Subject: Five-inch FPV quadcopter frames for the drone schools

Hello,

We buy for the state's police and rescue drone schools. Students fly fast inspection routes by video goggles, and they crash. We plan to tender for a five-inch FPV quadcopter frame with its flight electronics fitted, about 1,500 a year. The schools add motors, propellers, aerials and battery from their own stores.

Those stores fix the interfaces. Motors are size 2207, 33 g, with four M3 holes on a 16 mm circle; each pulls up to 16 N and draws 38 A. Propellers are 130 mm across. Flight boards use the 30.5 mm M3 square, video transmitters the 25.5 mm M2 square, and cameras have M2 faces 20 mm apart. Batteries are 22.2 V, 250 g, with XT60 plugs. Aerials are SMA. An action camera of 160 g rides on top.

Without the parts we add, the aircraft must fit a tray 270 by 270 by 50 mm and weigh no more than 300 g. Propellers must stay out of a picture 120° wide. The pilot sets the camera by hand from level to 45° up. The satellite receiver should still face the sky when flying 25° nose down, and indoors the aircraft must hold its place without satellites.

A school must be able to change any broken arm with hand tools and leave the flight boards in place. Flights are outdoors and indoors, dry, at 0 to 40 °C. Our sword badge, about 30 mm long, should shine on the belly so that instructors can tell our aircraft apart.

This is a middle-priced product: repairs matter more than the lowest bid. We assume the usual shop for this trade: printing, machining, sheet cutting, board assembly and catalogue hardware in reach, with moulders, casters and metal benders as suppliers.

Regards,
Procurement, drone schools

# The design

**What the aircraft has to carry**

I start with the flying mass. If frame and electronics come to 290 g, four motors add 132 g, the battery 250 g and the action camera 160 g. That is 832 g, or about 0.85 kg with propellers. Four motors pull 64 N, 7.7 times the weight. So at full thrust everything on board presses with 7.7 times its own weight: 19 N from the battery and 12 N from the action camera. Each arm sees 16 N at its motor, square to the frame. Crashes are worse, but I can't put an honest number on them. I plan for parts that can be changed.

**Keeping propellers out of the picture**

A square layout is the obvious one. With 15 mm between propellers, its motors stand 145 mm apart, at ±72.5 mm. With the lens 97 mm ahead of the middle, a front propeller begins 50° off the lens axis. A 120° picture reaches 60°, so the square loses.

I put the front motors at x ±96.8, y 39.2 instead, almost straight out sideways, and sweep the rear ones back to x ±93.4, y −106.3. From the level lens the front propellers now begin about 85° off its axis. Front and rear axes are 145.5 mm apart, which leaves 15.5 mm between the propeller circles. The nearest side cover is about 8 mm from a propeller.

**Arms that come out alone**

One plate with four arms in it would be simple and stiff, but a single broken arm would scrap it and the boards would have to come off. I use four separate arms, 6 mm thick, clamped between a 2.5 mm bottom plate and a 2 mm middle plate. A root key as thick as the arms lies between their roots and stops them as they slide in.

Each arm is a truss: a broad beam takes the thrust, and a strut about 4 mm wide braces it against blows in the plane of the plates. A front arm is forked round its two stack screws. With those half a turn slack and its other two screws out, it slides out sideways. A rear arm has three screws, none of them through the boards. All fourteen arm screws are M3 button heads with one key size. Eight run into press nuts in the middle plate and six into standoffs.

The rear arm is the worse case. At its clamp hole the lever is 98 mm, so the moment is 16 × 98 = 1,570 N·mm. The beam is 10.9 mm wide there, less a 3.1 mm hole, and with its bevels has a section modulus of about 41 mm³. That gives 38 MPa before the strut helps.

I cut plates, key and arms from carbon laminate. Phenolic laminate wouldn't conduct under open boards, aerials would see through it, and its strength, around 100 MPa in bending, would cover steady thrust. Its stiffness rules it out. At about 8 GPa, the rear arm, which stands 93 mm free of the plates' edge, would bend 16 × 93³ / (3 × 8,000 × 165) = 3.2 mm at full thrust. With a 33 g motor on that spring it would ring near 60 Hz, close to where the flight controller corrects attitude. Carbon laminate at 60 GPa bends 16 × 93³ / (3 × 60,000 × 165) = 0.43 mm and rings near 160 Hz. It is that stiff only along its fibres, so each arm is cut with its beam along them. Carbon also blocks radio, so the aerials and the satellite receiver stand behind the plates, at the tail.

**The bay and its wiring**

The standoffs are 22 mm long. The tallest item decides that: a 16 mm capacitor standing on the speed controller, which leaves 0.7 mm to the top plate. Speed controller and flight controller sit on silicone grommets on the 30.5 mm square. The video transmitter lies behind them on its 25.5 mm square, over vents in the middle and bottom plates. The speed controller is rated 55 A a channel against the motors' 38 A, and its current sensor reports to the flight controller.

Its phase pads face the carbon middle plate across 3.6 mm, and in a crash the soft grommets give way. So a self-adhesive polycarbonate film, 0.25 mm thick, covers the plate under the whole board. The light board has bare pads only on its lamp side and inside its plug's window.

The battery plug sits in the tail mount on two 12 AWG leads, and the top plate's forked tail closes round it. The lid therefore lifts off without pulling the power wiring. The camera cable has a bow of slack for the tilt. Motor wires run in flat PVC tubes on the arms and enter through a notch in each side cover. The two aerial jacks sit in hexagon pockets in the tail mount, so they can't turn when an aerial is screwed on.

**Two tilts set by hand**

A servo for the camera would add mass and a part to break, and the brief asks for a hand setting. Two milled aluminium cheeks hold the camera through silicone inserts. One screw a side is the pivot, and a second runs in an arc slot whose ends stop the tilt at 5° down and 50° up. Squeezed silicone holds the angle.

The satellite receiver lies in a small pod at the tail, which tilts from 0 to 30° between flats on the tail mount's rails. An optical flow and range sensor looks down through the nose of the bottom plate for indoor flight.

**Badge, shoes and covers**

The root key already leaves a 6 mm deep room in the middle of the belly, so the badge light goes there: a foam pad, a board with four lamps at 20 mA each, and a milky polycarbonate lens that fills the sword-shaped window.

TPU guards snap over the motor pads and a TPU bumper covers the nose. The nose screws bear on steel shims, so their force bypasses the soft bumper. Three of each motor's four screws pass through its guard. On bare TPU, which creeps, they would work loose, and a loose motor can throw a spinning propeller at someone. So each of them bears on the same steel shim, pressed into the guard. The motor screws still need thread lock and a check after the first flights.

At 1,500 a year I have the guards, bumper, covers, tail mount, pod and lens moulded. That asks for draft: 0.6 to 1° on most walls. The sheet parts are routed, so their inside corners are rounded. Pads and film are die cut. The cheeks are milled because they need threads in narrow edges.

**Assembly**

The middle plate goes down first with its nuts and transmitter, then key, light and bottom plate. The film is stuck on where the boards will sit, and the arms slide in from the sides. Standoffs follow with their screws half a turn slack, so that each hexagon can find its socket in a side cover or the tail mount; only then are they tightened. Boards, camera cage and top plate close the bay, and the wire covers and guards go on last, with three shims pressed into each guard.

**Check against the brief**

- Tray of 270 × 270 × 50 mm: met. The aircraft is 240 mm over the guards, 236 mm from cheek tips to pod, and 42 mm from straps to nose bumper.
- 300 g: about 290 g by estimate, of which 8 g are wires and solder. That leaves only 10 g, so it is to be weighed.
- Motors, boards, camera, plug and aerials: met, hole for hole.
- Propellers of 130 mm: met, with 15.5 mm between them.
- Battery and action camera: straps hold the first on the top plate, and the second shares the cage's four top screws. It needs four M3 × 12 screws: 4 mm for the foot of its mount, 2 mm for the plate and 6 mm of thread. They aren't in the model yet and must be added to the parts list. Both are to be tested at full thrust.
- Propellers out of a 120° picture: met, with over 80° free to each side at both ends of the tilt. The cheek tips stand 7 mm ahead of the lens and begin about 61° off its axis, measured from the front glass. They may show at the picture's edge, so this needs a test with the chosen camera.
- Camera level to 45° up: met, −5 to 50°. A firm push also moves it.
- Satellite receiver at 25° nose down: met, 30°.
- Holding place indoors: to be tested.
- Arm change with the boards in place: met for all four. The motor is unscrewed and its taped wire tube peeled off the arm first, so the leads stay soldered.
- 16 N a motor: the arms are strong enough: 38 MPa, or 190 MPa if the clamp hole raises it fivefold, against about 500 MPa for carbon laminate bent along its fibres. They bend 0.43 mm and ring near 160 Hz, clear of the 60 Hz that rules out phenolic; whether the motors' own vibration excites them is to be measured in flight. Their clamped roots, with plates and press nuts, are to be tested.
- Badge: met for size, with a window about 32 mm long; brightness to be tested.
- 0 to 40 °C, dry: to be tested. The vents and gills are open, so rain gets in.
- Crashes: to be tested.
- Middle price: not costed.

Two weak spots remain. The battery plug carries 60 A continuously, while full thrust draws 4 × 38 = 152 A, so full thrust is for bursts only. A student in goggles can't time that, so the flight controller reads the current and is set to pull the throttle back to 60 A after each burst; this slows the longest fast runs. The safe length of a burst and the least pause before the next are still to be measured on plug and leads, and I don't release the aircraft before both are set. There is no fuse; pulling the battery plug is the isolator. A short after a crash therefore stays live until someone reaches the plug. That hazard is open: I still have to ask the buyer whether a fuse should go into the battery lead.

design.py (build123d, millimetres) builds the pieces and their assembly, and ends with product, the parts list, where each made piece names the folder of its shop programs. Its other words: bodies: what moves as one, the first standing still; joins: how the copies of a body hold; joints: a tree, each at 0 in the pose drawn; holds_by: the pair that keeps a setting, or hand, or load; stops: copies that meet at the end of a range; cables: drawn only; order: each copy with the way it comes from, and how far; show: about six seconds of the product at work; in_place: wound, tied or threaded where it sits; yearly: how many are made in a year; spec: the ratings, loads, sizes and flows of such a product; tools: tool points with their payload. Part 1 of 2:

FILE: design.py
"""Five-inch FPV quadcopter frame with truss arms, sold without motors, propellers, aerials and battery.

It lies on its back: the belly faces +z, the nose +y, and +x is the aircraft's left side.
x = y = 0 is the middle of the electronics stack. An outline is a list of corners (x, y, radius).
"""

import functools
import math

from build123d import *


# ---- Layers, from the floor up
STRAP_T = 1
PAD_T = 2.5  # keeps the battery 0.85 off the screw heads
TOP_T = 2
BAY_H = 22  # clear height over the stack floor
MIDDLE_T = 2
BOTTOM_T = 2.5
ARM_T = 6  # the arms and the key of one frame come from one sheet
TOP_Z = STRAP_T + PAD_T
BAY_Z = TOP_Z + TOP_T
MIDDLE_Z = BAY_Z + BAY_H
ARM_Z = MIDDLE_Z + MIDDLE_T
BOTTOM_Z = ARM_Z + ARM_T
BELLY_Z = BOTTOM_Z + BOTTOM_T

# ---- Holes and fits
M3, M2_5, M2, M1_6 = 3, 2.5, 2, 1.6
M3_CORE = 2.5
M3_CLEAR, M2_5_CLEAR, M2_CLEAR, M1_6_CLEAR = 3.1, 2.6, 2.1, 1.7
VEE_ANGLE = 120
VEE_SLOPE = 1 / math.tan(math.radians(VEE_ANGLE / 2))
M3_LEAD_IN = 3.9  # across its mouth
PRESS_NUT_HOLE = 4.2  # for M3 broaching nuts
PLAY, CUT_PLAY = 0.1, 0.2  # a side; the larger one where two outlines meet
DRAFT, SLIGHT_DRAFT = 1, 0.6

# ---- Screw places on the left side
STACK_PITCH, SMALL_STACK_PITCH = 30.5, 20  # the standard flight controller squares, M3
VTX_PITCH, SMALL_VTX_PITCH = 25.5, 20  # the standard video transmitter squares, M2
VTX_Y = -50.5
FRONT_CLAMP, REAR_CLAMP = (30.5, 24.5), (29.2, -32.2)
FRONT_POST, REAR_POST, TAIL_POST = (16.5, 25), (16.5, -25), (13.5, -76.3)
NOSE_SCREW = (14.5, 78.5)
CHEEK_TAIL_SCREW = (14, 60)

# ---- Arms
MOTOR_CIRCLE = 16  # the "16 x 16" M3 face of a 2207 motor
MOTOR_RELIEF = 6
BEVEL = 1.7
BEVEL_OFFSET = 0.3  # the bevel's apex runs this far outside the edge
BEAM_LINE_L, BEAM_LINE_W = 14, 0.8  # carries the edge of the beam's outer bevel on to the guard
CROTCH_R = 1.7
FRONT_MOTOR, FRONT_TOE_ANGLE = (96.8, 39.2), 16
REAR_MOTOR, REAR_TOE_ANGLE = (93.4, -106.3), -48.5
# Motor pads, about the motor's axis, x toward the toe
FRONT_PAD = [(-15, 5.3, 8), (-6, 9.7, 3), (0, 6.3, 6), (6, 8.9, 3), (12, 5.7, 10), (22.3, 2.6, 2.4),
             (22.3, -2.6, 2.4), (16, -5.2, 10), (7, -9.2, 6), (-6, -9.4, 6), (-11, -7.9, 4)]
REAR_PAD = [(-14.9, 4, 6), (-6, 8.9, 3), (0, 6.7, 6), (6, 8.8, 3), (11, 5.6, 8), (22.6, 2.4, 2.3),
            (22.6, -2.4, 2.3), (12, -5.8, 10), (6, -8.7, 3), (0, -6.4, 6), (-5.6, -9.3, 3), (-9.5, -7.6, 2)]
# Windows: beam's root, crotch, strut's root
FRONT_WINDOW = [(31, 20.2), (88.5, 33.9), (24.5, -14.2)]
REAR_WINDOW = [(21, -31.8), (83.1, -100.6), (19, -76.4)]
# Roots between the plates, in the order that the outline passes them
# A front arm is forked round its two stack screws, so that it slides out sideways while the boards stay on them
FORK_L = 8
FORK_MOUTH = [(14.5, 11, 2), (12.3, 12.8, 0.5), (14.6, STACK_PITCH / 2, 1.7), (11.5, 18, 0.6)]
FRONT_STRUT_FOOT = [(23.3, -19.4, 2), (11.5, -19.4, 0.6), *[(x, -y, r) for x, y, r in FORK_MOUTH[::-1]], (19, -11.5, 3)]
FRONT_BEAM_ROOT = [(25, 15.5, 6), (19, 11, 3), *FORK_MOUTH, (11.5, 28.7, 1.5), (27, 28.7, 10)]
REAR_STRUT_FOOT = [(18, -80.3, 6), (9.7, -80.6, 3), (9.7, -72.5, 3), (16, -72.5, 3)]
REAR_BEAM_ROOT = [(11.5, -29.5, 1.5), (11.5, -19.6, 1.5), (25.3, -19.6, 2)]

# ---- Motor guards
GUARD_WALL = 1
GUARD_CUT_ANGLE, GUARD_CUT_AT = 38, 4.7  # the slanted heel, and its distance from the motor's axis
GUARD_SEAT_D = 5.9  # for ISO 7380 and ISO 4762 M3 heads
GUARD_SEAT_Z = 1.2  # the head squeezes it down to the shim; M3x10 there and M3x9 beside the guard each take 3 mm of the motor's thread
GUARD_TOE_X = 15  # clear of the motor's bell
GUARD_LIP, GUARD_LIP_T = 0.6, 0.9  # snaps over the pad's toe
GUARD_CROWN = [(-16, 13, 7, 4.2), (-4, 12.5, 7, 4.5), (8, 11.2, 6.4, 4.5), (16, 7.9, 5.3, 4.3), (21.5, 5.4, 4, 3.4),
               (25, 3.2, 2.4, 1.7)]  # x, half width, the ridge's half width and height
GUARD_FLANK = 0.6  # of the ridge's height

# ---- Plates, left halves
BOTTOM_NOSE = [(0, 88, 10), (11, 82.6, 4), (15.8, 84, 1.5), (18.5, 81.3, 2), (18.5, 75.5, 2)]
BOTTOM_HALF = BOTTOM_NOSE + [
    (14.7, 72.5, 2), (14.7, 44, 40), (17, 33, 10), (19, 28.8, 3), (33.5, 30.5, 2), (36.2, 21, 4), (29, -20, 20),
    (36.2, -32.2, 1.5), (27.6, -39.8, 1.5), (19.5, -33.2, 6), (13.5, -34, 7), (6.8, -39.8, 1.5), (11.5, -43.2, 1),
    (11.5, -57.3, 1), (6.8, -59.6, 1.5), (12, -66, 1.5), (15.3, -64.6, 0.8), (17.3, -68.5, 4), (17.3, -80.2, 3),
    (9.3, -80.2, 1.5), (6, -76.3, 2)]
SIDE_WINDOW = [(32.6, 18.2, 1.3), (26, -13.2, 1.8), (21.8, -13.2, 1.8), (20, -4, 15), (20, 8.5, 10), (24.8, 14.8, 8)]
SWORD_HALF = [(2.1, 13.6, 1.8), (1.6, 9, 3), (1.6, 5.9, 0.3), (3.7, 5.5, 1.2), (4.2, 3.1, 0.4), (5.2, 3.1, 0.4),
              (5.5, 6.4, 0.62), (7.5, 3.2, 3), (7.2, -0.6, 3), (4.5, -3.4, 0.62), (4.4, 0.2, 0.6), (2.9, 0.2, 0.6),
              (2, -0.9, 0.3), (2.8, -2.4, 0.7), (2.1, -6.3, 4), (2.7, -9, 4), (2.6, -15, 5), (0, -19.6, 0.7)]  # tips rounded
SPINE_SLOT_Y, SPINE_SLOT_L, SPINE_SLOT_W = -44, 43.5, 1.8
VENT_AT, VENT_PITCH, VENTS = (5.7, -44.1), 4.3, 3
VENT_L, VENT_W, VENT_ANGLE = 9.6, 1.7, -38
FLOW_LENS_Y, FLOW_LENS_HOLE = 57, 5
RANGER_AT, RANGER_HOLE = (1.55, 63.7), 3.3
FLOW_SCREW, FLOW_PEG = (6, 50), (6, 67.5)
FLOW_LINE, FLOW_LINE_W = [(7, 52.5), (7, 62)], 1  # engraved on each side of the lens
MIDDLE_HALF = [(18, 31, 3), (22, 29.3, 4), (33.5, 30, 2), (35.5, 21, 3), (25, 15.5, 8), (19.8, 9, 8), (19.8, -4, 15),
               (21.5, -13.8, 2), (29.3, -14.5, 2), (28.8, -21, 10), (35.6, -32.2, 2), (27.8, -39, 2), (19.5, -32.5, 1.5),
               (17.5, -38.5, 3), (14, -42, 2), (14, -60, 4), (17.3, -66.5, 5), (17.3, -82.3, 2), (9.8, -82.3, 1.5),
               (6.3, -75.8, 2)]
MIDDLE_EDGE = 0.5  # bevelled on the side that the motor wires pass
MIDDLE_VENT = [(3.8, -41.3, 1.3), (7, -41.3, 1.3), (10.6, -44.5, 1.3), (10.6, -56, 1.3), (7, -58.5, 1.3), (3.8, -58.5, 1.3)]
MIDDLE_SIDE = [(7.5, -6.5, 1.5), (16.5, -6.5, 1.5), (16.5, 6.5, 1.5), (7.5, 6.5, 1.5)]
MIDDLE_TAIL = [(-8, -67, 1.5), (8, -67, 1.5), (5, -72.5, 1.5), (-5, -72.5, 1.5)]
LIGHT_PLUG_Y, LIGHT_PLUG_WINDOW = 23.5, (9, 7, 1.3)
TOP_HALF = [(6.5, 75, 3), (10.3, 83, 1.5), (18, 83, 3), (18.2, 56, 20), (19.2, 36, 8), (25.3, 20, 10), (25.3, -11, 10),
            (19.4, -35, 6), (18.8, -39.5, 1.5), (13.3, -42, 1.5), (13.3, -60, 1.5), (17.8, -64.5, 3), (17.6, -82, 10)]
TOP_WINDOW_HALVES = [[(4.5, 71, 2), (10, 65, 2), (10, 54, 2)], [(13.5, 50, 2), (13.5, 42, 2), (5, 33, 2)], [(5, 29, 2), (10.5, 23, 2), (10.5, 14, 2)],
                     [(7.5, 10, 2), (7.5, -8, 2)], [(9.5, -12, 2), (9.5, -32, 2), (5, -37, 2)], [(7.5, -41, 2), (7.5, -64, 2), (4.5, -72, 2)]]
KEY_HALF = [(11.5, 30.5, 1.5), (11.5, 13.5, 2), (14.5, 11, 2), (18.6, 11, 1), (18.6, -11, 1),
            (14.5, -11, 2), (11.5, -13.5, 2), (11.5, -24.5, 1.5)]  # stops the arms as they slide in
KEY_WINDOW = [(10.7, -6.5, 1.7), (16.4, -8, 1.7), (16.4, 8, 1.7), (10.7, 6.5, 1.7)]

# ---- Sword light
LIGHT_HALF_W, LIGHT_FRONT, LIGHT_REAR, LIGHT_R = 6, 27.5, -20.5, 1.7
LIGHT_WINGS = [(LIGHT_HALF_W, 6.6, 0.8), (8.7, 6.6, LIGHT_R), (8.7, -4.6, LIGHT_R), (LIGHT_HALF_W, -4.6, 0.8)]
LIGHT_BOARD_T = 1
LIGHT_PAD_T, LIGHT_PAD_FITTED = 1.5, 1  # foam, squeezed by a third
LIGHT_PAD_HALF = [(5.5, 18, 1.5), (5.5, -20, 1.5)]
LENS_T, LENS_LEG = 1.4, 1.3
LED_YS = (9, 1, -7, -15)

# ---- Nose bumper
BUMPER_HALF = [(0, 89.8, 12), (11, 84.3, 3), (16.3, 85.8, 2.5), (20.2, 82, 2.5), (20.2, 74.7, 2.5), (15.3, 72.3, 2.5), (0, 80.6, 1)]
BUMPER_H, BUMPER_CROWN_R, BUMPER_EDGE, BUMPER_DRAFT = 4, 160, 1.2, 5
BUMPER_SEAT_D, BUMPER_SEAT_Z = 6.2, 1.2
BUMPER_DISH_D, BUMPER_DISH_Z = 17, 1.8  # round each screw: across at the crown's height, and its height at the seat
SHIM_D, SHIM_T = 4.5, 1  # takes a screw's force past the soft bumper or guard
BUMPER_SKIRT_H, BUMPER_SKIRT_FROM = 2.3, 77

# ---- Camera cage; side outlines are (forward, toward the belly) from the camera's axis
CAMERA_Y, CAMERA_Z = 87.5, BAY_Z + 14.5
CAMERA_FACES = 20  # between the M2 mounting faces of a 20 mm FPV camera
CAMERA_W, CAMERA_H, CAMERA_FRONT, CAMERA_BACK = 22, 20, 7.5, 9
TILT_RANGE = (-5, 50)
LOCK_RADIUS = 6  # the second screw, which runs in the arc slot
CHEEK_BOSS_X, CHEEK_IN_X, CHEEK_THIN_X, CHEEK_OUT_X = 11.5, 13.7, 16.3, 17.3
CHEEK_TOP, CHEEK_FOOT = BAY_Z - CAMERA_Z, BOTTOM_Z - CAMERA_Z
CHEEK_SIDE = [(-31.5, CHEEK_TOP, 1), (4, CHEEK_TOP, 10), (16.5, -5, 4), (16.5, 4, 4), (8, CHEEK_FOOT, 6), (-13, CHEEK_FOOT, 1),
              (-13, -3.5, 4), (-19.5, -8.5, 4), (-31.5, -8.5, 1)]
CHEEK_WINDOW = [(7, -9.5, 1.7), (13.5, -3.5, 2), (13.5, 2.8, 2), (7, 11.5, 1.7)]
CHEEK_THICK = (-12.5, 9)  # the stretch that has the full thickness
CHEEK_BOSSES = [(-36, -24, -18, -5), (-17, -5.8, -18, -4.8), (-17, -5.8, 7.7, 20)]  # round the tapped holes
CHEEK_BOSS_R = 2
CHEEK_FOOT_TAP, CHEEK_TOP_TAP, TAP_RUNOUT = 5.5, 7, 1.2
INSERT_FLANGE = [(5.5, -4, 3.8), (5.5, 4, 3.8), (-9.7, 7.6, 3.8), (-9.7, -7.6, 3.8)]
INSERT_FACE = [(3.3, -4.3, 3.7), (3.3, 4.3, 3.7), (-9.3, 7.1, 3.7), (-9.3, -7.1, 3.7)]  # on the camera
INSERT_SPIGOT = [(3.3, -3.3, 3), (3.3, 3.3, 3), (-8.9, 6.8, 3), (-8.9, -6.8, 3)]  # also the cheek's window, which the washers never touch
INSERT_SQUEEZE, INSERT_OUT_X = 0.3, 15.5
INSERT_IN_X = CAMERA_FACES / 2 - INSERT_SQUEEZE
INSERT_ANGLE = sum(TILT_RANGE) / 2

# ---- Standoffs; hexagon sockets in the side covers and the tail mount keep them from turning
POST_FLATS, POST_TAP, POST_EDGE = 4.5, 8, 0.4

# ---- Side covers; the side outlines are (y, depth from the belly edge)
COVER_LINE = [(18.4, 74), (18.4, 57), (24.2, 32), (25.5, 18), (25.5, -11), (19.6, -35), (18, -72)]  # the outer face
COVER_WALL, COVER_BLEND = 1.8, 20
COVER_EYE_D, COVER_EYE_H, COVER_EYE_NECK = 8.2, 3, 5
COVER_BEAD = (18.8, 69)  # at the nose: outer face, rear edge; inside, the wall is smooth and lifts past the cheek
COVER_NOTCHES = [(8, 7, -7.5, -10, 12.5), (19.5, 17.5, -17.5, -19.5, 6)]  # USB plug, motor wires: four y and a depth
GILL_YS, GILL_L, GILL_W, GILL_ANGLE = (52, 46, 40, -44, -50, -56, -62), 13, 2.2, 60

# ---- Tail mount and pod, about the pod's axis
POD_Y, POD_Z = -111.5, MIDDLE_Z - 5.5
POD_RANGE = (0, 30)
RAIL = [(17.5, 35, 0), (17.3, 29, 8), (16.6, 21.5, 20), (14.1, 1.5, 10), (14.1, -6, 0), (10.8, -6, 0), (10.8, 8, 0), (14.4, 21.5, 0), (14.4, 35, 0)]
RAIL_END_R, RAIL_END_DEPTH, RAIL_KNEE_Y = 4.4, 5, 1.5
RAIL_SEAM_Y, RAIL_SEAM_W = 14.5, 0.8
SLEEVE_D = 8.2
CROSS_WALL = (5.7, 7.3)
TRAY_HALF = [(15.5, 27.5, 0), (15.3, 21.5, 0), (12.5, CROSS_WALL[0], 0)]  # between the rails
WELL_HALF = [(14.1, 30, 0), (14.1, 21.5, 6), (11, CROSS_WALL[1], 0.6)]
SHELF_FRONT, SHELF_T = 17.3, 3.5
PLUG_LEDGE_X, PLUG_LEDGE_T = 11.6, 1.8  # the battery plug's flange lies on two ledges
LEDGE_CORING_HALF = [(13.7, 29.5, 0), (13.7, 21.5, 3), (13, 18.5, 0)]
# 1/4-36 SMA bulkhead jacks. Their threads stand out behind the top plate, with room for aerials 12 mm across
SMA_AT, SMA_D, SMA_HOLE, SMA_FLATS = (7, 11.6), 6.35, 6.5, 8
SMA_THREAD_L, SMA_HEX_H, SMA_LEAD_AT = 12, 2, (5, 3.5)
SMA_Z = BAY_Z + 7  # the flange's seat
SMA_POCKET_H = 1.6  # holds the flange against turning
LEAD_WINDOW_HALF, LEAD_WINDOW_Z = [(2.3, 8.8, 0.6), (2.3, 4, 0)], -2  # for the satellite receiver's lead, under the cross wall
HINGE_X, HINGE_BOSS_D = 10.5, 6
POD_SEAT_X, POD_SEAT_D, POD_SCREW_CLEAR, POD_NUT_X = 12.4, 5.3, 2.2, 8.5
WASHER_T = 0.3  # ISO 7089 M2, at the pod and the camera
POD_HALF = [(10.2, 4.5, 2), (10.2, -4.5, 0.3), (13.9, -4.5, 0.5), (13.9, -15, 2), (9, -19.8, 2), (1.8, -19.6, 1), (0, -20.4, 1)]
POD_ROOM_HALF = [(8.7, 3, 0.6), (8.7, -6, 1), (12.4, -6, 0.5), (12.4, -14.4, 0.6), (8.4, -18.2, 0.6)]
POD_BACK = [(4.6, 3.5, 2.5), (-5.5, 3.5, 3), (-10.5, 0.8, 4), (-22, 0.8, 0)]  # side outline of the belly face
POD_DEPTH, POD_WALL = 7, 1.5
POD_BEVEL_FROM, POD_BEVEL_ANGLE = -15, 32  # the belly edge behind that y is bevelled
POD_NUT_SEAT, POD_NUT_FLATS = 4.6, 4  # the face that an M2 lock nut bears on, and its pocket
POD_NUT_JAW = (1.8, 0.8, 1.4)  # length, thickness, reach past the axis

# ---- Battery seat and plug
STRAP_W, STRAP_HALF_SPAN, STRAP_YS, STRAP_SLOT = 16, 13.3, (2, -51), (19, 2.6)
BATTERY_Y = sum(STRAP_YS) / 2
PAD_HALF = [(9, 17, 2), (12.5, 12, 2), (12.5, -61, 2), (9, -66, 2)]
PAD_WINDOWS_Y, PAD_WINDOW_X = [(8, -6), (-14, -35), (-43, -60)], 7.5
XT60_Y, XT60_PITCH, XT60_BODY, XT60_FLANGE, XT60_FLANGE_T = -89, 20.5, (15.8, 8.2, 1.5), (26, 9.4), 3  # Amass XT60E1-M
TOP_TAIL_Y = XT60_Y - XT60_FLANGE[1] / 2
TOP_FORK = [(15.7, TOP_TAIL_Y, 2.5), (XT60_BODY[0] / 2 + PLAY, TOP_TAIL_Y, 0.8),
            (XT60_BODY[0] / 2 + PLAY, XT60_Y + XT60_BODY[1] / 2 + PLAY, XT60_BODY[2])]  # the top plate's tail, round the plug
XT60_POLES, XT60_CUP_Z = 7.2, 11.5

# ---- Wire covers, for three 20 AWG motor wires each. They end 14 mm short of the middle plate: there the wires
# rise clear of its edge and its press nuts, and go through the side cover's notch to the phase pads
DUCT_W, DUCT_H, DUCT_WALL, DUCT_R = 7, 3.4, 0.7, 1.2
FRONT_DUCT_AT, FRONT_DUCT_ANGLE, FRONT_DUCT_L = (48.7, 28.8), 12.7, 30
REAR_DUCT_AT, REAR_DUCT_ANGLE, REAR_DUCT_L = (41.6, -46.8), -49, 58

# ---- Bought electronics
PCB_T, PRESS_NUT_H = 1.6, 1.5
FC_W, FC_L = 41.6, 39.4
GROMMET_D, GROMMET_NECK, GROMMET_H = 6, 4, 6
ESC_Z = MIDDLE_Z - PRESS_NUT_H - GROMMET_H / 2
FC_Z = ESC_Z - GROMMET_H
ESC_TAB_W, ESC_TAB_Y = 24, -31  # carries the capacitor and the battery pads
PHASE_PAD_X, PHASE_PAD_PITCH = 19, 3.8
FILM_HALF = [(21, 19.5, 3), (21, -19.5, 3), (12, -19.5, 1), (12, -32, 1)]  # keeps the speed controller's pads off the carbon
FILM_T, FILM_HOLE = 0.25, 6  # the holes clear the press nuts
CAPACITOR_Y, CAPACITOR_D, CAPACITOR_L, CAPACITOR_PITCH = -25.5, 10, 16, 5
POWER_LEAD_D, POWER_PAD = 4.4, (9.7, -24.5)  # 12 AWG, silicone
VTX_H, RECEIVER_Y, GPS_Y = 7, 39, -10.4
FLOW_T, FLOW_BOSS_D, FLOW_BOSS_H, SENSOR_SCREW_L = 1.6, 4, 3, 5


# ---- Outlines

def outline(corners, plane=Plane.XY):
    """A sketch through the corners, each rounded by its radius."""
    with BuildSketch(plane) as sketch:
        with BuildLine():
            FilletPolyline(*[c[:2] for c in corners], radius=[c[2] for c in corners], close=True)
        make_face()
    return sketch.sketch


def flipped(points):
    return [(-x, *rest) for x, *rest in points]


def whole(half):
    """The symmetric outline of a left half."""
    return half + flipped([c for c in half[::-1] if c[0]])


def pairs(*points):
    """Each place, and its twin on the right side."""
    return [p for x, y in points for p in ((x, y), (-x, y))]


def square(pitch, y=0):
    return pairs((pitch / 2, y + pitch / 2), (pitch / 2, y - pitch / 2))


def placed(corners, origin, angle):
    """The corners turned by the angle, then moved to the origin."""
    return [(*tuple(Vector(x, y).rotate(Axis.Z, angle) + Vector(origin))[:2], *rest) for x, y, *rest in corners]


def grown(corners, by):
    """The outline moved outward all round."""
    points = [Vector(c[:2]) for c in corners]
    way = math.copysign(1, sum(a.cross(b).Z for a, b in zip(points, points[1:] + points[:1])))
    moved = []
    for before, point, after, corner in zip(points[-1:] + points, points, points[1:] + points[:1], corners):
        a, b = (point - before).normalized(), (after - point).normalized()
        shift = (a + b).cross(Vector(0, 0, way)) * (by / (1 + a.dot(b)))
        radius = corner[2] and max(corner[2] + math.copysign(1, a.cross(b).Z) * way * by, 0)
        moved.append((point.X + shift.X, point.Y + shift.Y, radius))
    return moved


def level(z):
    return Plane.XY.offset(z)


def drafted(corners, start, end, angle=DRAFT):
    """The outline at the height start, and at end, where the draft has narrowed it: the two sections of a loft."""
    return [outline(corners, level(start)), outline(grown(corners, -abs(end - start) * math.tan(math.radians(angle))), level(end))]


def vee(start, end, width, top):
    """The top and the bottom of a V-groove between two points: the two sections of a loft."""
    sections = []
    for across in (width, PLAY):
        with BuildSketch(level(top - (width - across) / 2 * VEE_SLOPE)) as section:
            SlotCenterPoint((Vector(start) + Vector(end)) / 2, end, across)
        sections.append(section.sketch)
    return sections


def hexagon(flats, at=(0, 0)):
    """Two of its corners lie along x."""
    return [placed([(flats / math.sqrt(3), 0, 0)], at, angle)[0] for angle in range(0, 360, 60)]


UP, DOWN, ACROSS = (0, 0, 1), (0, 0, -1), (1, 0, 0)
STANDING = (Align.CENTER, Align.CENTER, Align.MIN)
HANGING = (Align.CENTER, Align.CENTER, Align.MAX)
STACK = square(STACK_PITCH)
CLAMPS = pairs(FRONT_CLAMP, REAR_CLAMP)
POSTS = pairs(FRONT_POST, REAR_POST, TAIL_POST)
ARM_SCREWS = [*STACK, *CLAMPS, *POSTS]
MOTOR_HOLES = square(MOTOR_CIRCLE / math.sqrt(2))
MIDDLE_WINDOWS = [MIDDLE_VENT, flipped(MIDDLE_VENT), MIDDLE_SIDE, flipped(MIDDLE_SIDE), MIDDLE_TAIL]
LIGHT_ROOM = whole([(LIGHT_HALF_W, LIGHT_FRONT, LIGHT_R), *LIGHT_WINGS, (LIGHT_HALF_W, LIGHT_REAR, LIGHT_R)])
KEY = grown(whole(KEY_HALF), -CUT_PLAY)
TOP = whole(TOP_HALF + TOP_FORK)
TOP_WINDOWS = [whole(half) for half in TOP_WINDOW_HALVES]
VENT_PLACES = [(side * VENT_AT[0], VENT_AT[1] - k * VENT_PITCH, side * VENT_ANGLE) for side in (1, -1) for k in range(VENTS)]
PAD_WINDOWS = [whole([(PAD_WINDOW_X, y, 2) for y in ends]) for ends in PAD_WINDOWS_Y]
STRAP_SLOTS = pairs((STRAP_HALF_SPAN + STRAP_SLOT[1] / 2, STRAP_YS[0]))
XT60_SCREWS = pairs((XT60_PITCH / 2, XT60_Y))



def make_bottom_plate():
    with BuildPart() as plate:
        extrude(outline(whole(BOTTOM_HALF)), BOTTOM_T, dir=UP)
        for window in (SIDE_WINDOW, flipped(SIDE_WINDOW), whole(SWORD_HALF)):
            extrude(outline(window), BOTTOM_T, dir=UP, mode=Mode.SUBTRACT)
        with BuildSketch():
            with Locations((0, SPINE_SLOT_Y)):
                SlotOverall(SPINE_SLOT_L, SPINE_SLOT_W, rotation=90)
            with Locations(*[Location((x, y), angle) for x, y, angle in VENT_PLACES]):
                SlotOverall(VENT_L, VENT_W)
            with Locations((0, FLOW_LENS_Y)):
                Circle(FLOW_LENS_HOLE / 2)
            with Locations(*pairs(RANGER_AT)):
                Circle(RANGER_HOLE / 2)
        extrude(amount=BOTTOM_T, mode=Mode.SUBTRACT)
        with Locations(level(BOTTOM_T)), Locations(*ARM_SCREWS):
            CounterSinkHole(M3_CLEAR / 2, M3_LEAD_IN / 2, counter_sink_angle=VEE_ANGLE)
        with Locations(*square(SMALL_STACK_PITCH), *pairs(NOSE_SCREW)):  # plain at the nose, where each shim bears with its whole face
            Hole(M3_CLEAR / 2)
        with Locations(*pairs(FLOW_SCREW, FLOW_PEG)):
            Hole(M1_6_CLEAR / 2)
        for line in (FLOW_LINE, flipped(FLOW_LINE)):
            loft(vee(*line, FLOW_LINE_W, BOTTOM_T), ruled=True, mode=Mode.SUBTRACT)
    return plate.part


def make_middle_plate():
    with BuildPart() as plate:
        extrude(outline(whole(MIDDLE_HALF)), MIDDLE_T, dir=UP)
        bay_face = plate.faces().sort_by(Axis.Z)[0]
        chamfer(bay_face.edges(), MIDDLE_EDGE, MIDDLE_EDGE * VEE_SLOPE, reference=bay_face)
        for window in MIDDLE_WINDOWS:
            extrude(outline(window), MIDDLE_T, dir=UP, mode=Mode.SUBTRACT)
        with BuildSketch():
            with Locations((0, LIGHT_PLUG_Y)):
                RectangleRounded(*LIGHT_PLUG_WINDOW)
        extrude(amount=MIDDLE_T, mode=Mode.SUBTRACT)
        with Locations(*STACK, *CLAMPS):
            Hole(PRESS_NUT_HOLE / 2)
        with Locations(*square(SMALL_STACK_PITCH), *POSTS):
            Hole(M3_CLEAR / 2)
        with Locations(*square(VTX_PITCH, VTX_Y), *square(SMALL_VTX_PITCH, VTX_Y)):
            Hole(M2_CLEAR / 2)
    return plate.part


def make_top_plate():
    with BuildPart() as plate:
        extrude(outline(TOP), TOP_T, dir=UP)
        for window in TOP_WINDOWS:
            extrude(outline(window), TOP_T, dir=UP, mode=Mode.SUBTRACT)
        with BuildSketch():
            with Locations(*STRAP_SLOTS):
                SlotOverall(*STRAP_SLOT, rotation=90)
        extrude(amount=TOP_T, mode=Mode.SUBTRACT)
        with Locations(*POSTS, *pairs(NOSE_SCREW, CHEEK_TAIL_SCREW)):
            Hole(M3_CLEAR / 2)
        with Locations(*XT60_SCREWS):
            Hole(M2_5_CLEAR / 2)
    return plate.part


def make_root_key():
    """Lies between the four arm roots, and frames the sword light."""
    with BuildPart() as key:
        extrude(outline(KEY), ARM_T, dir=UP)
        for window in (LIGHT_ROOM, KEY_WINDOW, flipped(KEY_WINDOW)):
            extrude(outline(window), ARM_T, dir=UP, mode=Mode.SUBTRACT)
        with Locations(*square(SMALL_STACK_PITCH)):
            Hole(M3_CLEAR / 2)
    return key.part


class Truss:
    """The sizes of a left arm. Its outline runs round the pad, the strut's foot, the window and the beam's root."""

    def __init__(self, motor, angle, pad, foot, window, root, screws, heel, forks=()):
        self.motor, self.angle, self.screws, self.heel = motor, angle, screws, heel
        self.window = [(*corner, CROTCH_R) for corner in window]
        self.corners = placed(pad, motor, angle) + foot + self.window[::-1] + root
        self.motor_holes = placed(MOTOR_HOLES, motor, angle)
        self.shod = [(x, y) for x, y in MOTOR_HOLES if x > 0 or y * heel > 0]  # those under the guard, about the motor's axis
        self.forks = [(x + (M3_CLEAR - FORK_L) / 2, y) for x, y in forks]
        self.edges = [(root[-1][:2], self.corners[0][:2]), (self.corners[len(pad) - 1][:2], foot[0][:2])]
        beam, strut = placed([(x - motor[0], y - motor[1], 0) for x, y, _ in (root[-1], foot[0])], (0, 0), -angle)
        self.tip = [beam, *pad, strut]
        self.pad = [(*pad[0][:2], 0), *pad[1:-1], (*pad[-1][:2], 0)]

    def grooves(self):
        """Start, end and width of each V-cut in the belly face: beam and strut outside, the beam's line, beam and strut inside."""
        width, margin, cuts = 2 * (BEVEL + BEVEL_OFFSET), 2 * BEVEL, []
        for start, end in self.edges:
            along = (Vector(end) - Vector(start)).normalized()
            aside = along.rotate(Axis.Z, 90) * BEVEL_OFFSET
            cuts.append((Vector(start) + along * margin + aside, Vector(end) - along * margin + aside, width))
        start, end, _ = cuts[0]
        along = (end - start).normalized()
        edge = end + along.rotate(Axis.Z, -90) * width / 2
        cuts.append((edge, edge + along * BEAM_LINE_L, BEAM_LINE_W))
        beam, crotch, strut = (Vector(corner[:2]) for corner in grown(self.window, -BEVEL_OFFSET))
        return cuts + [(root + (crotch - root).normalized() * margin, crotch, width) for root in (beam, strut)]


FRONT = Truss(FRONT_MOTOR, FRONT_TOE_ANGLE, FRONT_PAD, FRONT_STRUT_FOOT, FRONT_WINDOW, FRONT_BEAM_ROOT, [FRONT_CLAMP, FRONT_POST], -1, STACK[::2])
REAR = Truss(REAR_MOTOR, REAR_TOE_ANGLE, REAR_PAD, REAR_STRUT_FOOT, REAR_WINDOW, REAR_BEAM_ROOT, [REAR_CLAMP, REAR_POST, TAIL_POST], 1)


def arm(truss, right=False):
    with BuildPart() as part:
        extrude(outline(truss.corners), ARM_T, dir=UP)
        with Locations(level(ARM_T)), Locations(*truss.screws):
            CounterSinkHole(M3_CLEAR / 2, M3_LEAD_IN / 2, counter_sink_angle=VEE_ANGLE)
        with Locations(*truss.motor_holes):
            Hole(M3_CLEAR / 2)
        with Locations(truss.motor):
            Hole(MOTOR_RELIEF / 2)
        for fork in truss.forks:
            with BuildSketch(), Locations(fork):
                SlotOverall(FORK_L, M3_CLEAR)
            extrude(amount=ARM_T, mode=Mode.SUBTRACT)
        for groove in truss.grooves():
            loft(vee(*groove, ARM_T), ruled=True, mode=Mode.SUBTRACT)
        if right:
            mirror(about=Plane.YZ, mode=Mode.REPLACE)
    return part.part


def make_front_arm_left():
    return arm(FRONT)


def make_front_arm_right():
    return arm(FRONT, right=True)


def make_rear_arm_left():
    return arm(REAR)


def make_rear_arm_right():
    return arm(REAR, right=True)


# ---- Aluminium

def cheek_boss(y0, y1, z0, z1):
    return [(y, z, CHEEK_BOSS_R) for y, z in ((y0, z0), (y1, z0), (y1, z1), (y0, z1))]


INSERT_WINDOW = placed(INSERT_SPIGOT, (0, 0), -INSERT_ANGLE)
CHEEK_TAPS = [  # x, y, the face's z, way in, thread depth
    (NOSE_SCREW[0], NOSE_SCREW[1] - CAMERA_Y, CHEEK_FOOT, -1, CHEEK_FOOT_TAP),
    (NOSE_SCREW[0], NOSE_SCREW[1] - CAMERA_Y, CHEEK_TOP, 1, CHEEK_TOP_TAP),
    (CHEEK_TAIL_SCREW[0], CHEEK_TAIL_SCREW[1] - CAMERA_Y, CHEEK_TOP, 1, CHEEK_TOP_TAP)]


def cheek(right=False):
    """Its origin is on the camera's axis, in the middle of the aircraft."""
    with BuildPart() as part:
        for boss in CHEEK_BOSSES:
            extrude(outline(cheek_boss(*boss), Plane.YZ.offset(CHEEK_BOSS_X)), CHEEK_IN_X - CHEEK_BOSS_X, dir=ACROSS)
        with BuildSketch(Plane.YZ.offset(CHEEK_IN_X)):
            Rectangle(80, 40)
        extrude(amount=CHEEK_THIN_X - CHEEK_IN_X)
        with BuildSketch(Plane.YZ.offset(CHEEK_THIN_X)):
            with Locations((sum(CHEEK_THICK) / 2, 0)):
                Rectangle(CHEEK_THICK[1] - CHEEK_THICK[0], 40)
        extrude(amount=CHEEK_OUT_X - CHEEK_THIN_X)
        extrude(outline(CHEEK_SIDE, Plane.YZ), CHEEK_OUT_X, dir=ACROSS, mode=Mode.INTERSECT)
        for window in (CHEEK_WINDOW, INSERT_WINDOW):
            extrude(outline(window, Plane.YZ), CHEEK_OUT_X, dir=ACROSS, mode=Mode.SUBTRACT)
        for x, y, z, way, depth in CHEEK_TAPS:
            with Locations(Plane((x, y, z), z_dir=(0, 0, way))):
                Cylinder(M3 / 2, depth, align=STANDING, mode=Mode.SUBTRACT)
                Cylinder(M3_CORE / 2, depth + TAP_RUNOUT, align=STANDING, mode=Mode.SUBTRACT)
        if right:
            mirror(about=Plane.YZ, mode=Mode.REPLACE)
    return part.part


def make_cheek_left():
    return cheek()


def make_cheek_right():
    return cheek(right=True)


# ---- Mouldings

def guard(truss, right=False):
    """A shoe that snaps over the motor pad; three of the buyer's motor screws, with thread lock, then hold it, each on a steel shim. Its origin is on the motor's axis, on the arm's belly face."""
    outside = grown(truss.pad, GUARD_WALL)
    with BuildPart() as part:
        for x, half_width, _, height in GUARD_CROWN:
            with BuildSketch(Plane.YZ.offset(x)):
                Ellipse(half_width, GUARD_FLANK * height)
        loft()
        for x, _, half_width, height in GUARD_CROWN:
            with BuildSketch(Plane.YZ.offset(x)):
                Ellipse(half_width, height)
        loft()
        loft(drafted(outside, 0, ARM_T), ruled=True, mode=Mode.INTERSECT)
        loft(drafted(outside, 0, -ARM_T - GUARD_LIP_T), ruled=True)
        loft(drafted(truss.tip, -ARM_T, 0, SLIGHT_DRAFT), ruled=True, mode=Mode.SUBTRACT)
        extrude(outline(grown(truss.tip, -GUARD_LIP), level(-ARM_T)), GUARD_LIP_T, dir=DOWN, mode=Mode.SUBTRACT)
        with Locations((GUARD_TOE_X, 0, -ARM_T + 2 * PLAY)):  # the motor's foot stands here
            Box(200, 100, 5, align=(Align.MAX, Align.CENTER, Align.MAX), mode=Mode.SUBTRACT)
        heel = Plane.XZ.rotated((0, 0, truss.heel * GUARD_CUT_ANGLE))
        lean = 10 * math.tan(math.radians(DRAFT))
        edge = [(-GUARD_CUT_AT + lean, 10, 0), (-GUARD_CUT_AT, 0, 0), (-GUARD_CUT_AT + lean, -10, 0), (-120, -10, 0), (-120, 10, 0)]
        extrude(outline(edge, heel), 100, both=True, mode=Mode.SUBTRACT)
        for x, y in truss.shod:
            with Locations((x, y, 0)):  # tight, to hold the shim until the motor is fitted
                Cylinder(SHIM_D / 2 - PLAY, GUARD_SEAT_Z, align=STANDING, mode=Mode.SUBTRACT)
            with Locations((x, y, GUARD_SEAT_Z)):
                Cone(GUARD_SEAT_D / 2, GUARD_SEAT_D / 2 + PLAY, 4, align=STANDING, mode=Mode.SUBTRACT)
        if right:
            mirror(about=Plane.XZ, mode=Mode.REPLACE)
    return part.part


def make_front_guard_left():
    return guard(FRONT)


def make_front_guard_right():
    return guard(FRONT, right=True)


def make_rear_guard_left():
    return guard(REAR)


def make_rear_guard_right():
    return guard(REAR, right=True)


def make_nose_bumper():
    """A chevron on the belly, with a skirt round the bottom plate's nose."""
    with BuildPart() as bumper:
        loft(drafted(whole(BUMPER_HALF), 0, BUMPER_H + 1, BUMPER_DRAFT), ruled=True)
        with Locations((0, NOSE_SCREW[1], BUMPER_H - BUMPER_CROWN_R)):
            Sphere(BUMPER_CROWN_R, rotation=(0, 90, 0), mode=Mode.INTERSECT)
        fillet(bumper.faces().filter_by(GeomType.SPHERE).edges(), BUMPER_EDGE)
        loft(drafted(whole(BUMPER_HALF), 0, -BUMPER_SKIRT_H), ruled=True)
        room = whole([*BOTTOM_NOSE[:-1], (BOTTOM_NOSE[-1][0], BUMPER_SKIRT_FROM, 0), (25, BUMPER_SKIRT_FROM, 0), (25, 60, 0)])
        extrude(outline(grown(room, PLAY)), BUMPER_SKIRT_H, dir=DOWN, mode=Mode.SUBTRACT)
        with Locations(*pairs(NOSE_SCREW)):
            Hole(SHIM_D / 2)
            with Locations((0, 0, BUMPER_SEAT_Z)):
                Cone(BUMPER_SEAT_D / 2, BUMPER_SEAT_D / 2 + PLAY, BUMPER_H, align=STANDING, mode=Mode.SUBTRACT)
            with Locations((0, 0, BUMPER_DISH_Z)):
                Cone(BUMPER_SEAT_D / 2, BUMPER_DISH_D / 2, BUMPER_H - BUMPER_DISH_Z, align=STANDING, mode=Mode.SUBTRACT)
    return bumper.part


def make_camera_insert():
    """Damps the camera and grips it. The arc slot's ends are the stops of its tilt."""
    flange = CHEEK_IN_X - INSERT_IN_X
    sweep_angle = TILT_RANGE[1] - TILT_RANGE[0]
    with BuildPart() as insert:
        loft([outline(INSERT_FACE), outline(INSERT_FLANGE, level(flange))], ruled=True)
        extrude(outline(INSERT_SPIGOT, level(flange)), INSERT_OUT_X - CHEEK_IN_X, dir=UP)
        with BuildSketch():
            with BuildLine(mode=Mode.PRIVATE):
                arc = CenterArc((0, 0), LOCK_RADIUS, 180 - sweep_angle / 2, sweep_angle)
            SlotArc(arc, M2_CLEAR)
            Circle(M2_CLEAR / 2)
        extrude(amount=INSERT_OUT_X - INSERT_IN_X, mode=Mode.SUBTRACT)
    return insert.part


def make_sword_lens():
    """Fills the sword window flush; its two legs stand on the light board, and back it when the plug goes in."""
    leg = ARM_T - LIGHT_PAD_FITTED - LIGHT_BOARD_T - LENS_T
    with BuildPart() as lens:
        extrude(outline(grown(LIGHT_ROOM, -CUT_PLAY)), LENS_T, dir=UP)
        extrude(outline(grown(whole(SWORD_HALF), -CUT_PLAY), level(LENS_T)), BOTTOM_T, dir=UP)
        with BuildSketch():
            with Locations(*pairs((LIGHT_HALF_W - CUT_PLAY - PLAY - LENS_LEG / 2, (LIGHT_FRONT + LIGHT_REAR) / 2))):
                Rectangle(LENS_LEG, LIGHT_FRONT - LIGHT_REAR - 2 * LIGHT_R)
        extrude(amount=-leg, taper=DRAFT)
    return lens.part


@functools.cache
def cover_wall():
    """The left cover's plain wall, hanging from its belly edge at z = 0."""
    ends = (0, len(COVER_LINE) - 1)
    outer = [(x, y, 0 if k in ends else COVER_BLEND) for k, (x, y) in enumerate(COVER_LINE)]
    inner = [(x - COVER_WALL, y, r) for x, y, r in outer[::-1]]
    with BuildPart() as wall:
        loft(drafted(outer + inner, 0, -BAY_H, SLIGHT_DRAFT), ruled=True)
    return wall.part


def cover_notches():
    with BuildSketch(Plane.YZ) as notches:
        for a, b, c, d, depth in COVER_NOTCHES:
            Polygon((a, 0), (d, 0), (c, -depth), (b, -depth), align=None)
    return notches.sketch


def cover_gills():
    with BuildSketch(Plane.YZ) as gills:
        with Locations(*[(y, -BAY_H / 2) for y in GILL_YS]):
            SlotOverall(GILL_L, GILL_W, rotation=GILL_ANGLE)
    return gills.sketch


def side_cover(right=False):
    (nose_x, nose_y), (bead_x, bead_y) = COVER_LINE[0], COVER_BEAD
    with BuildPart() as cover:
        add(cover_wall())
        for sketch in (cover_notches(), cover_gills()):
            extrude(sketch, 30, dir=ACROSS, mode=Mode.SUBTRACT)
        with BuildSketch():
            for (x, y), reach in ((FRONT_POST, 7.3), (REAR_POST, 4.3)):
                with Locations((x, y)):
                    Circle(COVER_EYE_D / 2)
                    Rectangle(reach, COVER_EYE_NECK, align=(Align.MIN, Align.CENTER))
                    RegularPolygon(POST_FLATS / 2 + PLAY, 6, major_radius=False, mode=Mode.SUBTRACT)
        extrude(amount=-COVER_EYE_H)
        bead = [(bead_x, bead_y, 0), (bead_x, nose_y, 0), (nose_x - COVER_WALL / 2, nose_y, 0), (nose_x - COVER_WALL / 2, bead_y, 0)]
        loft(drafted(bead, 0, -BAY_H, SLIGHT_DRAFT), ruled=True)
        if right:
            mirror(about=Plane.YZ, mode=Mode.REPLACE)
    return cover.part


def make_side_cover_left():
    return side_cover()


def make_side_cover_right():
    return side_cover(right=True)


def tail_well():
    """The room over the shelf, open to the belly, with a hexagon pocket for each aerial jack."""
    seat = SMA_Z - POD_Z
    with BuildPart() as well:
        loft(drafted(whole(WELL_HALF), MIDDLE_Z - POD_Z, seat + SMA_POCKET_H, SLIGHT_DRAFT), ruled=True)
        for at in pairs(SMA_AT):
            loft(drafted(hexagon(SMA_FLATS + 1.5 * PLAY, at), seat + SMA_POCKET_H, seat), ruled=True)
        loft(drafted(whole(LEDGE_CORING_HALF), seat + SMA_POCKET_H, BAY_Z + XT60_FLANGE_T + PLUG_LEDGE_T - POD_Z), ruled=True)
    return well.part


def lead_window():
    with BuildPart() as window:
        loft(drafted(whole(LEAD_WINDOW_HALF), SMA_Z - SHELF_T - POD_Z, LEAD_WINDOW_Z), ruled=True)
    return window.part


def make_tail_mount():
    """Two rails on the rear standoffs, with a shelf for the aerial jacks and a seat for the battery plug. Its origin is on the pod's axis."""
    top, belly, seat = BAY_Z - POD_Z, MIDDLE_Z - POD_Z, SMA_Z - POD_Z
    sleeves = pairs((TAIL_POST[0], TAIL_POST[1] - POD_Y))
    swing, slope = math.radians(POD_RANGE[1]), math.tan(math.radians(SLIGHT_DRAFT))
    side = [(45, top, 0), (SHELF_FRONT + CUT_PLAY, top, 0), (SHELF_FRONT + PLAY, seat - SHELF_T, 0),
            (CROSS_WALL[0] - 1, seat - SHELF_T, 1), (RAIL_KNEE_Y, -RAIL_END_DEPTH, 3),
            (-RAIL_END_R + RAIL_END_DEPTH * slope, -RAIL_END_DEPTH, 0.5),
            (-RAIL_END_R, RAIL_END_R * math.tan(swing / 2), RAIL_END_R),
            (-RAIL_END_R / math.cos(swing) + belly * math.tan(swing), belly, 1), (45, belly, 0)]
    with BuildPart() as mount:
        for height in (belly, top):
            for corners in (RAIL, flipped(RAIL), whole(TRAY_HALF)):
                loft(drafted(corners, 0, height, SLIGHT_DRAFT), ruled=True)
            with Locations(*[Plane(at, z_dir=(0, 0, height)) for at in sleeves]):
                Cone(SLEEVE_D / 2, SLEEVE_D / 2 - abs(height) * slope, abs(height), align=STANDING)
        extrude(outline(side, Plane.YZ), 20, both=True, mode=Mode.INTERSECT)
        for height in (belly, top):
            for at in sleeves:
                loft(drafted(hexagon(POST_FLATS + 2 * PLAY, at), 0, height, -SLIGHT_DRAFT), ruled=True, mode=Mode.SUBTRACT)
        add([tail_well(), lead_window()], mode=Mode.SUBTRACT)
        plug_room = whole([(PLUG_LEDGE_X, WELL_HALF[0][1], 0), (PLUG_LEDGE_X, SHELF_FRONT, 0)])
        loft(drafted(plug_room, top, seat + SMA_POCKET_H, SLIGHT_DRAFT), ruled=True, mode=Mode.SUBTRACT)
        with BuildSketch(level(top)), Locations((0, XT60_Y - POD_Y)):
            SlotOverall(*[size + 2 * CUT_PLAY for size in XT60_FLANGE])
        extrude(amount=XT60_FLANGE_T, taper=DRAFT, mode=Mode.SUBTRACT)
        with BuildSketch(level(seat)), Locations(*pairs(SMA_AT)):
            Circle(SMA_HOLE / 2)
        extrude(amount=-SHELF_T, mode=Mode.SUBTRACT)
        loft(vee(*pairs((20, RAIL_SEAM_Y)), RAIL_SEAM_W, belly), ruled=True, mode=Mode.SUBTRACT)
        for way in (1, -1):
            with Locations(Plane((way * HINGE_X, 0, 0), z_dir=(way, 0, 0))):
                Cylinder(HINGE_BOSS_D / 2, 1, align=STANDING)
                Cylinder(POD_SCREW_CLEAR / 2, 5, align=STANDING, mode=Mode.SUBTRACT)
                with Locations((0, 0, POD_SEAT_X - HINGE_X)):
                    Cylinder(POD_SEAT_D / 2, 5, align=STANDING, mode=Mode.SUBTRACT)
    return mount.part


def make_tail_pod():
    """A tray for the satellite receiver, open to the sky. Its origin is on its axis."""
    back = POD_BACK + [(POD_BACK[-1][0], -2 * POD_DEPTH, 0), (POD_BACK[0][0], -2 * POD_DEPTH, 0)]
    height = POD_BACK[0][1]
    with BuildPart() as room:
        loft(drafted(whole(POD_ROOM_HALF), -POD_DEPTH, height), ruled=True)
        extrude(outline(grown(back, -POD_WALL), Plane.YZ), 20, both=True, mode=Mode.INTERSECT)
        with Locations(*[(x, y, -POD_NUT_SEAT / 2) for x, y in pairs((POD_NUT_X + 1, 0))]):
            Box(2, POD_NUT_SEAT, POD_DEPTH, align=STANDING, mode=Mode.SUBTRACT)
        length, thickness, reach = POD_NUT_JAW
        half = POD_NUT_FLATS / 2
        jaws = [(x, y, 0) for x, y in ((POD_NUT_X - length, -half - thickness), (HINGE_X, -half - thickness), (HINGE_X, 2 * half), (POD_NUT_X - length, 2 * half))]
        for block in (jaws, flipped(jaws)):
            loft(drafted(block, height, -reach), ruled=True, mode=Mode.SUBTRACT)
        pocket = whole([(0, half / math.cos(math.radians(30)), 0), (half, half * math.tan(math.radians(30)), 0), (half, -2 * reach, 0)])
        for way in (1, -1):
            extrude(outline(pocket, Plane.YZ.offset(way * POD_NUT_X)), length + 1, dir=(-way, 0, 0))
    with BuildPart() as pod:
        loft(drafted(whole(POD_HALF), 0, -POD_DEPTH), ruled=True)
        lean = height / math.tan(math.radians(POD_BEVEL_ANGLE))
        belly = [(x, y + lean * (y <= POD_BEVEL_FROM), r) for x, y, r in whole(POD_HALF)]
        loft([outline(whole(POD_HALF)), drafted(belly, 0, height)[1]], ruled=True)
        extrude(outline(back, Plane.YZ), 20, both=True, mode=Mode.INTERSECT)
        add(room.part, mode=Mode.SUBTRACT)
        with Locations((0, POD_HALF[0][1], -POD_DEPTH)):  # the cable's notch
            Box(3, 4, 2.5, align=STANDING, mode=Mode.SUBTRACT)
        for way in (1, -1):
            with Locations(Plane((way * HINGE_X, 0, 0), z_dir=(-way, 0, 0))):
                Cylinder(HINGE_BOSS_D / 2, 1, align=STANDING)
                Cylinder(POD_SCREW_CLEAR / 2, HINGE_X - POD_NUT_X, align=STANDING, mode=Mode.SUBTRACT)
    return pod.part


# ---- Sheet, profile and board

def make_battery_pad():
    with BuildPart() as pad:
        extrude(outline(whole(PAD_HALF)), PAD_T, dir=UP)
        for window in PAD_WINDOWS:
            extrude(outline(window), PAD_T, dir=UP, mode=Mode.SUBTRACT)
    return pad.part


def make_light_pad():
    with BuildPart() as pad:
        extrude(outline(whole(LIGHT_PAD_HALF)), LIGHT_PAD_T, dir=UP)
    return pad.part


def make_board_film():
    """Insulates the middle plate under the speed controller."""
    with BuildPart() as film:
        extrude(outline(whole(FILM_HALF)), FILM_T, dir=UP)
        with Locations(*STACK):
            Hole(FILM_HOLE / 2)
    return film.part


def wire_cover(length):
    with BuildPart() as tube:
        with BuildSketch(Plane.YZ):
            RectangleRounded(DUCT_W, DUCT_H, DUCT_R)
            offset(amount=-DUCT_WALL, mode=Mode.SUBTRACT)
        extrude(amount=length)
    return tube.part


def make_front_wire_cover():
    return wire_cover(FRONT_DUCT_L)


def make_rear_wire_cover():
    return wire_cover(REAR_DUCT_L)


LIGHT_BOARD = grown(whole([(LIGHT_HALF_W, LIGHT_FRONT, LIGHT_R), (LIGHT_HALF_W, LIGHT_REAR, LIGHT_R)]), -CUT_PLAY)


def make_light_board():
    with BuildPart() as board:
        extrude(outline(LIGHT_BOARD), LIGHT_BOARD_T, dir=UP)
    return board.part


# ---- Bought fasteners

def socket(across_flats, top, depth):
    with BuildPart() as key:
        with BuildSketch(level(top)):
            RegularPolygon(across_flats / 2, 6, major_radius=False)
        extrude(amount=-depth)
    return key.part


def make_button_screw(d, length):
    """ISO 7380."""
    head_d, head_h, key = {M3: (5.7, 1.65, 2), M2_5: (4.7, 1.4, 1.5)}[d]
    with BuildPart() as screw:
        with BuildSketch(Plane.XZ):
            with BuildLine():
                Polyline((0.4 * d + 0.05, head_h), (0, head_h), (0, -length), (0.38 * d, -length), (d / 2, 0.12 * d - length), (d / 2, 0), (head_d / 2, 0), (head_d / 2, 0.25))
                RadiusArc((head_d / 2, 0.25), (0.4 * d + 0.05, head_h), -0.55 * head_d)
            make_face()
        revolve(axis=Axis.Z)
        add(socket(key, head_h, 0.65 * head_h), mode=Mode.SUBTRACT)
    return screw.part

def make_cap_screw(length):
    """ISO 4762 M2."""
    with BuildPart() as screw:
        Cylinder(3.8 / 2, M2, align=STANDING)
        Cylinder(M2 / 2, length, align=HANGING)
        chamfer([screw.edges().sort_by(Axis.Z)[k] for k in (0, -1)], M2 / 10)
        add(socket(1.5, M2, 0.55 * M2), mode=Mode.SUBTRACT)
    return screw.part


def make_sensor_screw():
    """Miniature pan head M1.6, JCIS 10-70 type 1."""
    head_d, head_h = 2.4, 0.55
    with BuildPart() as screw:
        Cylinder(head_d / 2, head_h, align=STANDING)
        Cylinder(M1_6 / 2, SENSOR_SCREW_L, align=HANGING)
        chamfer([screw.edges().sort_by(Axis.Z)[k] for k in (0, -1)], M1_6 / 10)
        with Locations((0, 0, head_h)), PolarLocations(0, 2, angular_range=180):
            Box(1.5, 0.35, 0.45, align=HANGING, mode=Mode.SUBTRACT)
    return screw.part


def make_standoff():
    with BuildPart() as post:
        Cylinder(0.59 * POST_FLATS, BAY_H, align=STANDING)
        chamfer(post.edges().filter_by(GeomType.CIRCLE), POST_EDGE)
        extrude(outline(hexagon(POST_FLATS)), BAY_H, dir=UP, mode=Mode.INTERSECT)
        Hole(M3_CORE / 2)
        with Locations((0, 0, POST_TAP / 2), (0, 0, BAY_H - POST_TAP / 2)):
            Cylinder(M3 / 2, POST_TAP, mode=Mode.SUBTRACT)
    return post.part


def ring(outside, bore, thickness):
    with BuildPart() as part:
        Cylinder(outside / 2, thickness, align=STANDING)
        Hole(bore / 2)
    return part.part


def make_washer():
    """ISO 7089 M2."""
    return ring(5, 2.2, WASHER_T)


def make_nose_shim():
    return ring(SHIM_D, M3_CLEAR, SHIM_T)


def make_press_nut():
    """Broaching nut M3. Its 4.68 mm knurl cuts into the 4.2 mm hole, and is drawn plain."""
    with BuildPart() as nut:
        Cylinder(5.56 / 2, PRESS_NUT_H, align=STANDING)
        Cylinder((PRESS_NUT_HOLE + 0.06) / 2, PRESS_NUT_H, align=HANGING)
        Hole(M3 / 2)
    return nut.part


def make_lock_nut(d=M3):
    """ISO 10511."""
    flats, hexagon_h, height = {M3: (5.5, 2.4, 4), M2: (4, 1.6, 2.2)}[d]
    with BuildPart() as nut:
        with BuildSketch():
            RegularPolygon(flats / 2, 6, major_radius=False)
        extrude(amount=hexagon_h)
        Cylinder(0.95 * flats / 2, height, align=STANDING)
        fillet(nut.edges().sort_by(Axis.Z)[-1], d / 6)
        Hole(d / 2)
    return nut.part


def make_grommet():
    with BuildPart() as grommet:
        Cylinder(GROMMET_D / 2, GROMMET_H)
        fillet(grommet.edges().filter_by(GeomType.CIRCLE), 0.5)
        Cylinder(GROMMET_D, PCB_T, mode=Mode.SUBTRACT)
        Cylinder(GROMMET_NECK / 2, PCB_T)
        Hole(M3 / 2)
    return grommet.part


def make_battery_strap():
    """In use it goes over the battery."""
    with BuildPart() as strap:
        with BuildSketch(Plane.XZ):
            RectangleRounded(2 * (STRAP_HALF_SPAN + STRAP_T), PAD_T + TOP_T + 2 * STRAP_T, STRAP_T)
            Rectangle(2 * STRAP_HALF_SPAN, PAD_T + TOP_T, mode=Mode.SUBTRACT)
        extrude(amount=STRAP_W / 2, both=True)
    return strap.part


# ---- Bought electronics

def make_camera():
    with BuildPart() as case:
        with BuildSketch(level(-CAMERA_H / 2)):
            with Locations((0, (CAMERA_FRONT - CAMERA_BACK) / 2)):
                RectangleRounded(CAMERA_W, CAMERA_FRONT + CAMERA_BACK, 1.5)
        extrude(amount=CAMERA_H)
        chamfer(case.faces().filter_by(Axis.Z).edges(), 0.4)
        for way in (1, -1):
            seat = [(6.2, -9, 3), (6.2, 9, 3), (-12, 9, 0), (-12, -9, 0)]
            extrude(outline(seat, Plane.YZ.offset(way * CAMERA_FACES / 2)), 2, dir=(way, 0, 0), mode=Mode.SUBTRACT)
            facet = whole([(4.2, CAMERA_FRONT, 0), (5, 3.5, 2), (7, 1, 0), (7, -6, 1)])
            extrude(outline(facet, level(way * CAMERA_H / 2)), 0.5, dir=(0, 0, -way), mode=Mode.SUBTRACT)
            with BuildSketch(Plane.YZ.offset(way * CAMERA_FACES / 2)):
                with Locations((0, 0), (-LOCK_RADIUS, 0)):
                    Circle(M2 / 2)
            extrude(amount=-way * 3.5, mode=Mode.SUBTRACT)
        with Locations((0, CAMERA_FRONT, 0)):
            Box(8.4, 1.6, CAMERA_H, mode=Mode.SUBTRACT)
        with Locations((-2.5, -CAMERA_BACK - 1.2, 0)):  # the lead's socket, open to the left
            Box(5, 2.4, 5)
    return case.part


def make_camera_lens():
    with BuildPart() as lens:
        with Locations((0, CAMERA_FRONT - 0.4, 0)):
            Box(8.4, 0.8, CAMERA_H - 1)
        with Locations(Plane((0, CAMERA_FRONT, 0), z_dir=(0, 1, 0))):
            Cylinder(6.5, 1, align=STANDING)
            Cone(5.5, 4.5, 1.8, align=STANDING)
    return lens.part


def make_flow_sensor():
    """Optical flow and laser range module; its case lies on the bottom plate, z = 0."""
    with BuildPart() as case:
        with BuildSketch():
            with Locations((0, 58.8)):
                RectangleRounded(17, 23, 2)
        extrude(amount=-FLOW_T)
        with Locations((0, 60.5, -FLOW_T)):
            Box(13, 15, 2.4, align=HANGING)
        with BuildSketch():
            with Locations(*pairs(RANGER_AT)):
                Circle(RANGER_HOLE / 2 - PLAY / 2)
            with Locations(*pairs(FLOW_PEG)):
                Circle(M1_6 / 2 - PLAY / 2)
        extrude(amount=BOTTOM_T - 0.3)
        with Locations(*pairs(FLOW_SCREW)):  # with brass inserts
            Cylinder(FLOW_BOSS_D / 2, FLOW_BOSS_H, align=HANGING)
            Hole(M1_6 / 2)
    return case.part


def make_flow_lens():
    with BuildPart() as lens:
        Cylinder(FLOW_LENS_HOLE / 2 - PLAY, BOTTOM_T - 0.3, align=STANDING)
        with Locations((0, 0, BOTTOM_T - 0.3)):
            Cone(0.6, 1.3, 0.6, align=HANGING, mode=Mode.SUBTRACT)
    return lens.part


def make_video_transmitter():
    """Its finned case lies on the middle plate, z = 0."""
    with BuildPart() as case:
        with BuildSketch():
            RectangleRounded(26, 26, 2)
            with Locations(*square(VTX_PITCH)):
                Circle(2.3)
        extrude(amount=-VTX_H)
        with Locations((0, 0, -VTX_H)), GridLocations(3, 0, 7, 1):
            Box(1.5, 26, 1.5, align=STANDING, mode=Mode.SUBTRACT)
        with Locations(*square(VTX_PITCH), *square(SMALL_VTX_PITCH)):
            Hole(M2 / 2)
    return case.part


def make_speed_controller():
    with BuildPart() as esc:
        with BuildSketch():
            RectangleRounded(42, 39, 3)
            with Locations((0, ESC_TAB_Y / 2)):
                RectangleRounded(ESC_TAB_W, -ESC_TAB_Y, 1)
        extrude(amount=PCB_T / 2, both=True)
        with GridLocations(6.2, 8, 4, 4):  # transistors
            Box(5, 6, PCB_T + 2)
        with Locations(*STACK):
            Hole(GROMMET_NECK / 2)
        with Locations((0, 0, PCB_T / 2)), GridLocations(2 * PHASE_PAD_X, PHASE_PAD_PITCH, 2, 6):
            Box(3.5, 2.8, 0.1, align=STANDING)
        with Locations(*pairs((CAPACITOR_PITCH / 2, CAPACITOR_Y))):
            Hole(0.45)
        with Locations((0, 17.4, -PCB_T / 2)):  # the harness socket
            Box(10, 4, 2.9, align=HANGING)
    return esc.part


def make_flight_controller():
    with BuildPart() as fc:
        with BuildSketch():
            RectangleRounded(FC_W, FC_L, 3)
        extrude(amount=PCB_T / 2, both=True)
        with Locations(*STACK):
            Hole(GROMMET_NECK / 2)
        with Locations((0, 0, -PCB_T / 2)):
            Box(10, 10, 1.4, align=HANGING)  # processor
            with Locations((0, FC_L / 2 - 2)):  # sockets
                Box(20, 4, 2.9, align=HANGING)
            with Locations(*pairs((8, 2 - FC_L / 2))):
                Box(6, 4, 2.9, align=HANGING)
        with BuildSketch(Plane.YZ.offset(FC_W / 2 + 0.5)):  # USB-C
            with Locations((0, PCB_T / 2 + 1.5)):
                SlotOverall(9, 3.2)
        extrude(amount=-6.5)
    return fc.part
